We need a right-angle adapter for the people who build and service wafer wet benches. One end screws onto the male 1/4-18 NPT thread on a valve, gauge or filter. The other takes 1/2 in PFA tube (12.7 mm outside, 9.53 mm inside) with a heat-flared end. Their flaring kits leave a socket 14.2 mm inside and about 10 mm deep, with a step sloping 40 degrees from square. Right now they stack fittings to turn the corner, and the stack hits the next valve. Ours has to swing round inside a 60 mm radius from the pipe thread's axis, and stand no more than 45 mm above its own port face.

It'll carry ultrapure water, HF, hydrochloric and sulphuric acid, ammonia and peroxide: 7.5 bar at room temperature, 3.5 bar at 90 C. We want 5 l/min with the liquid no faster than 2 m/s. The liquid ends up on wafers, so whatever it touches can't shed metal ions or particles, and we'll be leach-tested to SEMI F57. It has to come apart for service. Tube creeps after the first hot run, so they must be able to nip the joint up again in place. Somebody will lean on it, so nothing may strip at 2.3 N m.

Think 20,000 a year, and about $7 each to make, bagged. We're a fluoropolymer moulding shop. Our tools are cut for 2% shrinkage, and there's nobody free for second operations beyond trimming, gauging and washing.

The designer's answer:

## What the joint and the corner must bear

I rate the fitting at 8.6 bar at room temperature, falling evenly to 4.2 bar at 100 C. At 90 C that leaves 4.8 bar against the 3.5 asked.

- **Push on the tube:** 0.86 MPa over the 12.7 mm tube is about 110 N. The joint must hold this and still seal.
- **Passage:** 5 l/min at 2 m/s needs a bore of at least 7.3 mm.
- **Overtightening:** I design the threads for 2.6 N m.
- **Purity:** every extra wetted piece is another material to leach-test and another crevice to flush.

## Turning the corner inside 60 mm

| Choice | Option | Verdict |
|---|---|---|
| Corner | Pipe elbow plus straight flare adapter | The second pipe joint puts the end face near 60 mm from the port axis, so its rim swings past 60 mm before there is any wrench grip. It also adds a leak path |
| | **One-piece elbow** | End face at 53.3 mm, swing 54.4 mm |
| Tube seal | O-ring | Adds a wetted elastomer that must survive every acid on the list |
| | Tube welded in | Clean, but does not come apart |
| | **Tube wall clamped on a nose** | The tube is its own gasket |
| Making the body | Milled from block | About 79 g of PFA for a 27 g piece, plus machine time |
| | **Moulded, threads included** | Suits 20,000 a year, the $7 aim and the lack of second operations |

That gives two pieces, an elbow body and a nut. Only the body is wetted.

Along the tube leg, measured from the port axis, a relief groove runs from 18 to 20.2 mm, the male thread to 34.9 mm and the nose to 46.4 mm. The port face is 24.9 mm from the tube axis. With the nut's 13 mm radius, the fitting stands 37.9 mm high.

## Squeezing the tube wall

The nose is 14.2 mm across at its root, to suit the flare, and 11.5 mm long, so a 10 mm socket ends clear of the shoulder. A 40 degree bevel starts at 11 mm diameter. A 1 mm round at its outer edge lets the tube bend without a sharp line. The nut carries a parallel cone. Seen through the tube wall, that cone covers nearly all of the straight part of the bevel, a ring about 1.5 mm wide.

I set make-up torque at 1.2 N m. With friction at 0.15, the clamp is 1,200 N mm ÷ (1.8 mm at the thread + 1.4 mm at the seat) = 380 N. At 0.1 it is 550 N. Taking the 110 N push off the lower figure leaves 270 N on about 44 mm² of ring (seen along the axis), or 6 MPa on average against 0.86 MPa of liquid.

## A thread that lets the flare through

The flare must enter the nut through its thread. Stretched to 14.2 mm inside, the wall thins and the flare is √(14.2² + 12.7² − 9.53²) = 16.5 mm across. A 3/4-20 UNEF nut thread has a 17.7 mm minor diameter and leaves about 0.6 mm all round. The coarser 3/4-16 comes down to 17.3 mm and leaves less. The 1.27 mm pitch gives a lead angle of 1.3 degrees, well below the friction angle, so the nut locks itself.

With a tube clamped, at least 8.6 mm of full thread is engaged, over six turns. At 2.6 N m and friction of 0.1 the clamp reaches 1,190 N. Spread over half the thread cylinder, 1,190 ÷ (π × 18.2 × 8.6 ÷ 2) = 4.8 MPa of shear.

The nut's thread ends in a 45 degree cone that lands on the chamfer at the body's shoulder. Without a tube, this stops the seat 0.3 mm from the bevel and so protects the sealing face. With a tube, stretching thins the wall to about 1.4 mm at the bevel's inner edge. The nut then has about 1.5 mm of travel left after first touch.

## A passage that two cores can form

The tube bore narrows from 9.5 mm at the nose to 8.7 mm at the corner, where it ends in a ball. The port throat meets it at 7.9 mm, which lies inside the 8.7 mm bore, so the port core can shut flat against the bore pin.

The throat widens to 10.5 mm behind the pipe thread. A straight 7.9 mm throat would leave 5.5 mm of wall there; this leaves 4.2 mm, which helps even out the cooling.

The pipe thread is 12.7 mm deep. The nipple goes in 5.8 mm by hand and 2.8 mm in two more turns, so its end stays about 4 mm clear. Just behind the mouth's chamfer and rim round the wall is 2.5 mm, and 8.6 bar gives a peak hoop stress of 0.86 × (9.31² + 6.81²) ÷ (9.31² − 6.81²) = 2.8 MPa.

## Materials and moulds

| Piece | Material | Process | What it asks of the shape |
|---|---|---|---|
| Body | PFA, unfilled, no colour or regrind | Injection moulding, parted along the tube axis; unscrewing port core, slide for bore and nose | 0.5 degrees of draft on port leg, bores and nose; groove behind the male thread; no seam across the seal |
| Nut | PVDF, natural | Injection moulding with unscrewing core | 1 degree of draft each way from a seam 6.5 mm from the open end; ribs that stop it turning with the core |

PFA withstands the whole list of liquids. The nut sees only fumes and splashes, so it can be PVDF, which is stiffer, yields near 50 MPa against PFA's 14, and costs less. It sets the 100 C limit.

The body's slide forms the nose with an unsplit sleeve and vents round the bore pin, inside the sealing ring. The port core must unscrew before the slide draws.

Nothing is bought in. The installer supplies tube, nipple and PTFE tape.

## From press to bench

1. Let the mouldings cool and settle, then trim the gates.
2. Gauge the threads and inspect nose and seat.
3. Wash and dry both pieces.
4. Pass the nut over the nose and screw it on by hand. Its end stands 6.9 mm past the nose and guards it.
5. Double-bag.

The installer tapes the nipple, turns the elbow hand-tight and then one to two turns more to point the leg. The nut goes over the tube before flaring. The flare is pushed on and the nut made up to 1.2 N m.

## Check against the brief

| Target | Verdict |
|---|---|
| Swing within 60 mm | Met: 54.4 mm with the nut as delivered |
| Height within 45 mm | Met: 37.9 mm |
| 1/4-18 NPT, 1/2 in flared tube | Met by dimension; the tube hole has 0.3 mm of play |
| 5 l/min at 2 m/s or less | Met: 1.7 m/s in the 7.9 mm orifice |
| 7.5 bar at room temperature | Not shown yet: hoop stress is 2.8 MPa at 8.6 bar, without the pipe thread's wedging, as below; joint to be tested |
| 3.5 bar at 90 C | Rated 4.8 bar; to be tested, as creep governs |
| No ions or particles, SEMI F57 | One wetted piece, in PFA; to be tested |
| Comes apart | Met: the nut leaves the thread in about eight turns |
| Can be nipped up again in place | About half a turn estimated with tube and mouldings at their limits; to be tested |
| Nothing strips at 2.3 N m | 4.8 MPa of thread shear at 2.6 N m; to be tested. Open: the nose can yield at 2.3 N m, as below |
| $7 each | Not costed; served by two mouldings, moulded threads and a PVDF nut |

Weak spots:

- **The nose can be overtightened.** At 1.2 N m I estimate 7 to 10 MPa in its last 2 mm. On slippery threads it yields already at 2.3 N m (10 × 2.3 ÷ 1.2 = 19 MPa against PFA's 14) and keeps a set, and the body should then be replaced. A fixed stop cannot prevent this, because tube and mouldings vary more than the travel between sealing and yielding. This stays open: the nose needs a thicker tip, or the nut a wrench that slips before the nose yields.
- **The pipe thread wedges the port open.** Two turns past hand-tight stretch it 2 × 1.411 ÷ 16 = 0.18 mm, about 1.4%, if the nipple does not give. That loads it more than the pressure does, so two turns is the limit. Both loads together, with creep at 90 C, must be worked out before release; if they are too much for PFA, the port leg needs a thicker wall against the pressure, or a lower limit on turns against the wedging, which a thicker wall hardly eases.
- **A level tube leg does not drain fully.** Bore draft raises the floor 0.4 mm towards the corner. Flush before opening. With the port down, a tilt of more than 0.5 degrees towards it would drain the leg; the buyer has yet to say whether the bench allows that.
- **There are no wrench flats.** The elbow is turned by its long leg.
- **Shrinkage matters.** PFA usually shrinks about 4%, and a tool cut for 2% then makes the 56 mm body about 1.1 mm short and its threads undersized. The body's tool must be cut to the chosen resin's own shrinkage, which the shop has yet to agree, and first shots with any new resin must be gauged.

design.py (build123d, millimetres) builds the pieces and their assembly, and ends with product, the parts list, where each made piece names the folder of its shop programs. Its other words: bodies: what moves as one, the first standing still; joints: a tree, each at 0 in the pose drawn; stops: copies that meet at the end of a range; order: each copy with the way it comes from, and how far; show: about six seconds of the product at work; stands: false if it is held, hung or bolted down; mounted: what a wall, door or bench holds; comes_out: pulls right out; part_of: the larger machine; yearly: how many are made in a year; spec: the ratings, loads, sizes and flows of such a product.

FILE: design.py
"""PFA flare elbow: 1/2 in flared tube to 1/4 in female NPT."""
from math import cos, radians, sqrt, tan

from build123d import *


# Legs, from the point where their axes cross
PORT_LEG = 24.9  # to the port face
NUT_END = 53.3  # to the nut's end face
LEG_D = 19.05
RIM_ROUND = 0.8
LEG_DRAFT = 0.5  # the port leg draws along its axis
CORE_DRAFT = 0.5  # of the bores and the nose

# Nut thread: 3/4-20 UNEF, ASME B1.1, with its relief groove
THREAD_D = 19.05  # on both pieces; the tools form it with the play of class 2A/2B
THREAD_PITCH = 1.27
THREAD_CHAMFER = 0.8
RELIEF_AT = 18
RELIEF_W = 2.2
RELIEF_D = 17.4
RELIEF_FLANK = 30

# Flare nose for 1/2 x 3/8 in PFA tube (12.7 x 9.53): the tube's own wall is the gasket
NOSE_TIP = 46.4
NOSE_L = 11.5
NOSE_D = 14.2
TIP_D = 11  # where the sealing bevel begins
SEAT_ANGLE = 40  # of that bevel and of the nut's seat, from the end face
NOSE_ROUND = 1  # the flare bends over it
BORE_D = 9.5
BORE_CHAMFER = 0.4

# Pipe port: 1/4-18 NPT female, ASME B1.20.1
NPT_D = 13.62  # major diameter at the mouth
NPT_PITCH = 1.411
NPT_TAPER = 1 / 16
NPT_DEPTH = 12.7
NPT_CHAMFER = 0.6
ORIFICE_D = 7.9  # where the throat behind the thread meets the tube bore
THROAT_D = 10.5  # at the thread: a straight throat would leave the corner too thick to mould

# Nut, from its open end
NUT_L = 27
SEAM_AT = 6.5
NUT_DRAFT = 1
BARREL_D = 23.8  # at the seam
RIB_D = 26  # at the seam
RIBS = 9
RIB_W = 4.5  # at its root
RIB_FLANK = 15
RIB_ROUND = 0.3
END_SLOPE = 35  # of both end chamfers
END_FACE_D = 21.6
MOUTH_FACE_D = 22.2
MOUTH_CHAMFER = 0.4
CHAMBER_D = 17.5  # takes the flare
HOLE_D = 13  # passes 1/2 in tube
HOLE_L = 4.5
SEAT_D = 15.4  # a cone from the hole outward, which faces the bevel through the tube's wall
STOP_GAP = 0.3  # between seat and bevel when the nut is run home without a tube
NUT_CLOCK = -88  # where the ribs stand about the tube axis

# Ratings
RATED_BAR = 8.6  # at room temperature
HOT_BAR = 4.2  # at the top temperature, which the PVDF nut sets
ROOM_C, TOP_C = 23, 100
RATED_BORE = 7.87
MAKE_UP_TORQUE = 1.2  # N m on the nut, which seals the joint
MOST_TORQUE = 2.6  # N m, which the threads bear

SLOPE = tan(radians(CORE_DRAFT))
SEAT_SLOPE = tan(radians(SEAT_ANGLE))
THREAD_AT = RELIEF_AT + RELIEF_W
SHOULDER_AT = NOSE_TIP - NOSE_L
SEAL_R = NOSE_D / 2 - NOSE_L * SLOPE
CLAMP_R = HOLE_D / 2 + HOLE_L * SLOPE
CORNER_R = BORE_D / 2 - NOSE_TIP * SLOPE
ORIFICE_Z = -sqrt(CORNER_R**2 - (ORIFICE_D / 2)**2)
NUT_AT = NUT_END - NUT_L
# The nut's travel: on to its stop, over a turn past where it meets the flare; back until it leaves the thread
SEAT_APART = NUT_END - HOLE_L - NOSE_TIP + (CLAMP_R - TIP_D / 2) * SEAT_SLOPE
TRAVEL_ON = SEAT_APART - STOP_GAP / cos(radians(SEAT_ANGLE))
TRAVEL_OFF = SHOULDER_AT - NUT_AT
NUT_THREAD_L = TRAVEL_OFF + TRAVEL_ON - THREAD_CHAMFER
TURN_ON = 360 * TRAVEL_ON / THREAD_PITCH
TURN_OFF = -360 * TRAVEL_OFF / THREAD_PITCH


def make_tube_bore():
    """From the nose inward: chamfer and one plain bore, which ends in a ball at the corner."""
    r = BORE_D / 2
    with BuildPart() as bore:
        with BuildSketch():
            with BuildLine():
                Polyline((-CORNER_R, 0), (NOSE_TIP, 0), (NOSE_TIP, r + BORE_CHAMFER), (NOSE_TIP - BORE_CHAMFER, r), (0, CORNER_R))
                CenterArc((0, 0), CORNER_R, 90, 90)
            make_face()
        revolve(axis=Axis.X)
    return bore.part


def make_port_bore():
    """From the port face inward: lead-in, taper thread and throat, which opens into the tube bore's ball."""
    mouth_r, throat_r = NPT_D / 2, THROAT_D / 2
    thread_r = mouth_r - NPT_DEPTH * NPT_TAPER / 2
    thread_z = NPT_DEPTH - PORT_LEG
    throat, orifice = (throat_r, thread_z + thread_r - throat_r), (ORIFICE_D / 2, ORIFICE_Z)
    with BuildPart() as bore:
        with BuildSketch(Plane.XZ):
            with BuildLine():
                Polyline(orifice, (0, ORIFICE_Z), (0, -PORT_LEG), (mouth_r + NPT_CHAMFER, -PORT_LEG),
                         (mouth_r - NPT_CHAMFER * NPT_TAPER / 2, NPT_CHAMFER - PORT_LEG), (thread_r, thread_z), throat)
                TangentArc(throat, orifice, tangent=(-SLOPE, 1))
            make_face()
        revolve(axis=Axis.Z)
    return bore.part


def make_body():
    """Origin where the axes cross; the tube leg points to +X, the port to -Z."""
    r, thread_r, relief_r = LEG_D / 2, THREAD_D / 2, RELIEF_D / 2
    flank = (r - relief_r) * tan(radians(RELIEF_FLANK))
    bevel_end = (NOSE_TIP - (SEAL_R - TIP_D / 2) * SEAT_SLOPE, SEAL_R)
    with BuildPart() as body:
        # Tube leg: nose, shoulder, thread, relief, barrel and ball corner
        with BuildSketch() as leg:
            with BuildLine():
                Polyline((-r, 0), (NOSE_TIP, 0), (NOSE_TIP, TIP_D / 2), bevel_end,
                         (SHOULDER_AT, NOSE_D / 2), (SHOULDER_AT, thread_r - THREAD_CHAMFER),
                         (SHOULDER_AT - THREAD_CHAMFER, thread_r), (THREAD_AT, thread_r),
                         (THREAD_AT - flank, relief_r), (RELIEF_AT + flank, relief_r), (RELIEF_AT, r), (0, r))
                CenterArc((0, 0), r, 90, 90)
            make_face()
            fillet(leg.vertices().sort_by_distance(bevel_end)[0], NOSE_ROUND)
        revolve(axis=Axis.X)
        # Port leg
        with BuildSketch():
            Circle(r)
        extrude(amount=-PORT_LEG, taper=LEG_DRAFT)
        fillet(body.edges().sort_by(Axis.Z)[0], RIM_ROUND)
        # Passage
        add([make_tube_bore(), make_port_bore()], mode=Mode.SUBTRACT)
    return body.part


def make_nut_bore():
    """Thread, stop, flare chamber, seat and tube hole."""
    thread_r, chamber_r = THREAD_D / 2, CHAMBER_D / 2
    hole_z = NUT_L - HOLE_L
    wall_z = hole_z - (SEAT_D / 2 - CLAMP_R) * SEAT_SLOPE
    with BuildPart() as bore:
        with BuildSketch(Plane.XZ):
            Polygon((0, 0), (thread_r + MOUTH_CHAMFER, 0), (thread_r, MOUTH_CHAMFER), (thread_r, NUT_THREAD_L),
                    (chamber_r, NUT_THREAD_L + thread_r - chamber_r),
                    (chamber_r - (wall_z - NUT_THREAD_L) * SLOPE, wall_z),
                    (SEAT_D / 2, wall_z), (CLAMP_R, hole_z), (HOLE_D / 2, NUT_L), (0, NUT_L), align=None)
        revolve(axis=Axis.Z)
    return bore.part


def make_nut():
    """Origin in the open end; the tube leaves along +Z, and one rib lies on +X."""
    seam = Plane.XY.offset(SEAM_AT)
    length = NUT_L - SEAM_AT
    fall = length * tan(radians(NUT_DRAFT))
    overlap = RIB_D - BARREL_D  # ribs and chamfers are drawn past what trims them
    upright = (Align.CENTER, Align.CENTER, Align.MIN)
    with BuildPart() as nut:
        # Ribs and barrel, drafted both ways from the mould seam
        with BuildSketch(seam):
            with PolarLocations(BARREL_D / 2, RIBS):
                Trapezoid(RIB_W + 2 * overlap * tan(radians(RIB_FLANK)), 2 * overlap, 90 - RIB_FLANK, rotation=-90)
        extrude(amount=length, taper=NUT_DRAFT)
        with Locations(seam):
            Cone(RIB_D / 2, RIB_D / 2 - fall, length, rotation=(0, 0, 180), align=upright, mode=Mode.INTERSECT)
            Cone(BARREL_D / 2, BARREL_D / 2 - fall, length, align=upright)
        fillet(nut.edges().filter_by(lambda edge: edge.length > length / 2), RIB_ROUND)
        mirror(about=seam)
        # Chamfers across both ends
        rise = 2 * overlap * tan(radians(END_SLOPE))
        with BuildSketch(Plane.XZ):
            Polygon((0, 0), (MOUTH_FACE_D / 2, 0), (MOUTH_FACE_D / 2 + 2 * overlap, rise),
                    (END_FACE_D / 2 + 2 * overlap, NUT_L - rise), (END_FACE_D / 2, NUT_L), (0, NUT_L), align=None)
        revolve(axis=Axis.Z, mode=Mode.INTERSECT)
        add(make_nut_bore(), mode=Mode.SUBTRACT)
    return nut.part


if __name__ == "__main__":
    assembly = Compound(children=[
        Location((0, 0, PORT_LEG), (0, 0, -90)) * make_body(),  # Body-1
        Location((0, -NUT_AT, PORT_LEG), (90, 0, NUT_CLOCK)) * make_nut(),  # Nut-1
    ])

product = {
    "name": "PFA flare elbow, 1/2 in tube to 1/4 in female NPT",
    "yearly": 20000,
    "pieces": {
        "Body": {"folder": "body", "material": "PFA", "finish": "#e2e7f6 translucent plastic", "threads": [
            {"male": True, "d": THREAD_D, "pitch": THREAD_PITCH, "from": [SHOULDER_AT, 0, 0], "to": [THREAD_AT, 0, 0]},
            {"male": False, "d": NPT_D, "pitch": NPT_PITCH, "from": [0, 0, -PORT_LEG], "to": [0, 0, NPT_DEPTH - PORT_LEG]}]},
        "Nut": {"folder": "nut", "material": "PVDF", "finish": "#e4e7f3 plastic", "threads": [
            {"male": False, "d": THREAD_D, "pitch": THREAD_PITCH, "from": [0, 0, 0], "to": [0, 0, NUT_THREAD_L]}]},
    },
    "bodies": {"elbow": ["Body-1"], "nut": ["Nut-1"]},
    "joints": [{"name": "tighten", "type": "screw", "on": "elbow", "moves": "nut", "at": [0, -NUT_AT, PORT_LEG],
                "axis": [0, 1, 0], "pitch": THREAD_PITCH, "range": [TURN_OFF, TURN_ON], "comes_out": True}],
    # The nut stops on the flare's wall, with thread to spare; without a tube, this stop keeps the seat off the bevel
    "stops": [{"joint": "tighten", "at": TURN_ON, "between": ["Nut-1", "Body-1"]}],
    "order": [{"put": ["Body-1"]}, {"put": ["Nut-1"], "from": [0, -1, 0], "travel": NUT_L}],
    "show": [{"move": {"tighten": TURN_OFF}, "seconds": 2.5}, {"move": {"tighten": TURN_ON}, "seconds": 3},
             {"move": {"tighten": 0}, "seconds": 1}],
    "stands": False,
    "mounted": ["Body-1"],  # on the user's pipe nipple
    "part_of": "chemical line of a wafer wet bench",
    "spec": {
        "size": [RIB_D, NUT_END + LEG_D / 2, PORT_LEG + RIB_D / 2],
        "mates": [["Body-1", "1/4 NPT", [0, 0, 0], [0, 0, -1]],
                  ["Body-1", "flare nose 1/2", [0, -NOSE_TIP, PORT_LEG], [0, -1, 0]],
                  ["Nut-1", "flare nut 1/2", [0, -NUT_END, PORT_LEG], [0, -1, 0]]],
        "grams": 38,
        "wetted": ["Body-1"],
        "meets": ["ultrapure water", "HF", "HCl", "H2SO4", "NH4OH", "H2O2"],
        "bar": RATED_BAR,
        "range_c": [5, TOP_C],
        "bar_at_c": [[ROOM_C, RATED_BAR], [TOP_C, HOT_BAR]],  # falling evenly between the two
        "make_up_newton_metres": MAKE_UP_TORQUE,
        "flows": [{"of": "ultrapure water", "bar": RATED_BAR, "in": [0, 1 - NOSE_TIP, PORT_LEG], "out": [0, 0, 1], "bore": RATED_BORE}],
        "loads": [{"in": "Body-1", "bar": RATED_BAR}, {"joint": "tighten", "newton_metres": MOST_TORQUE}],
    },
}
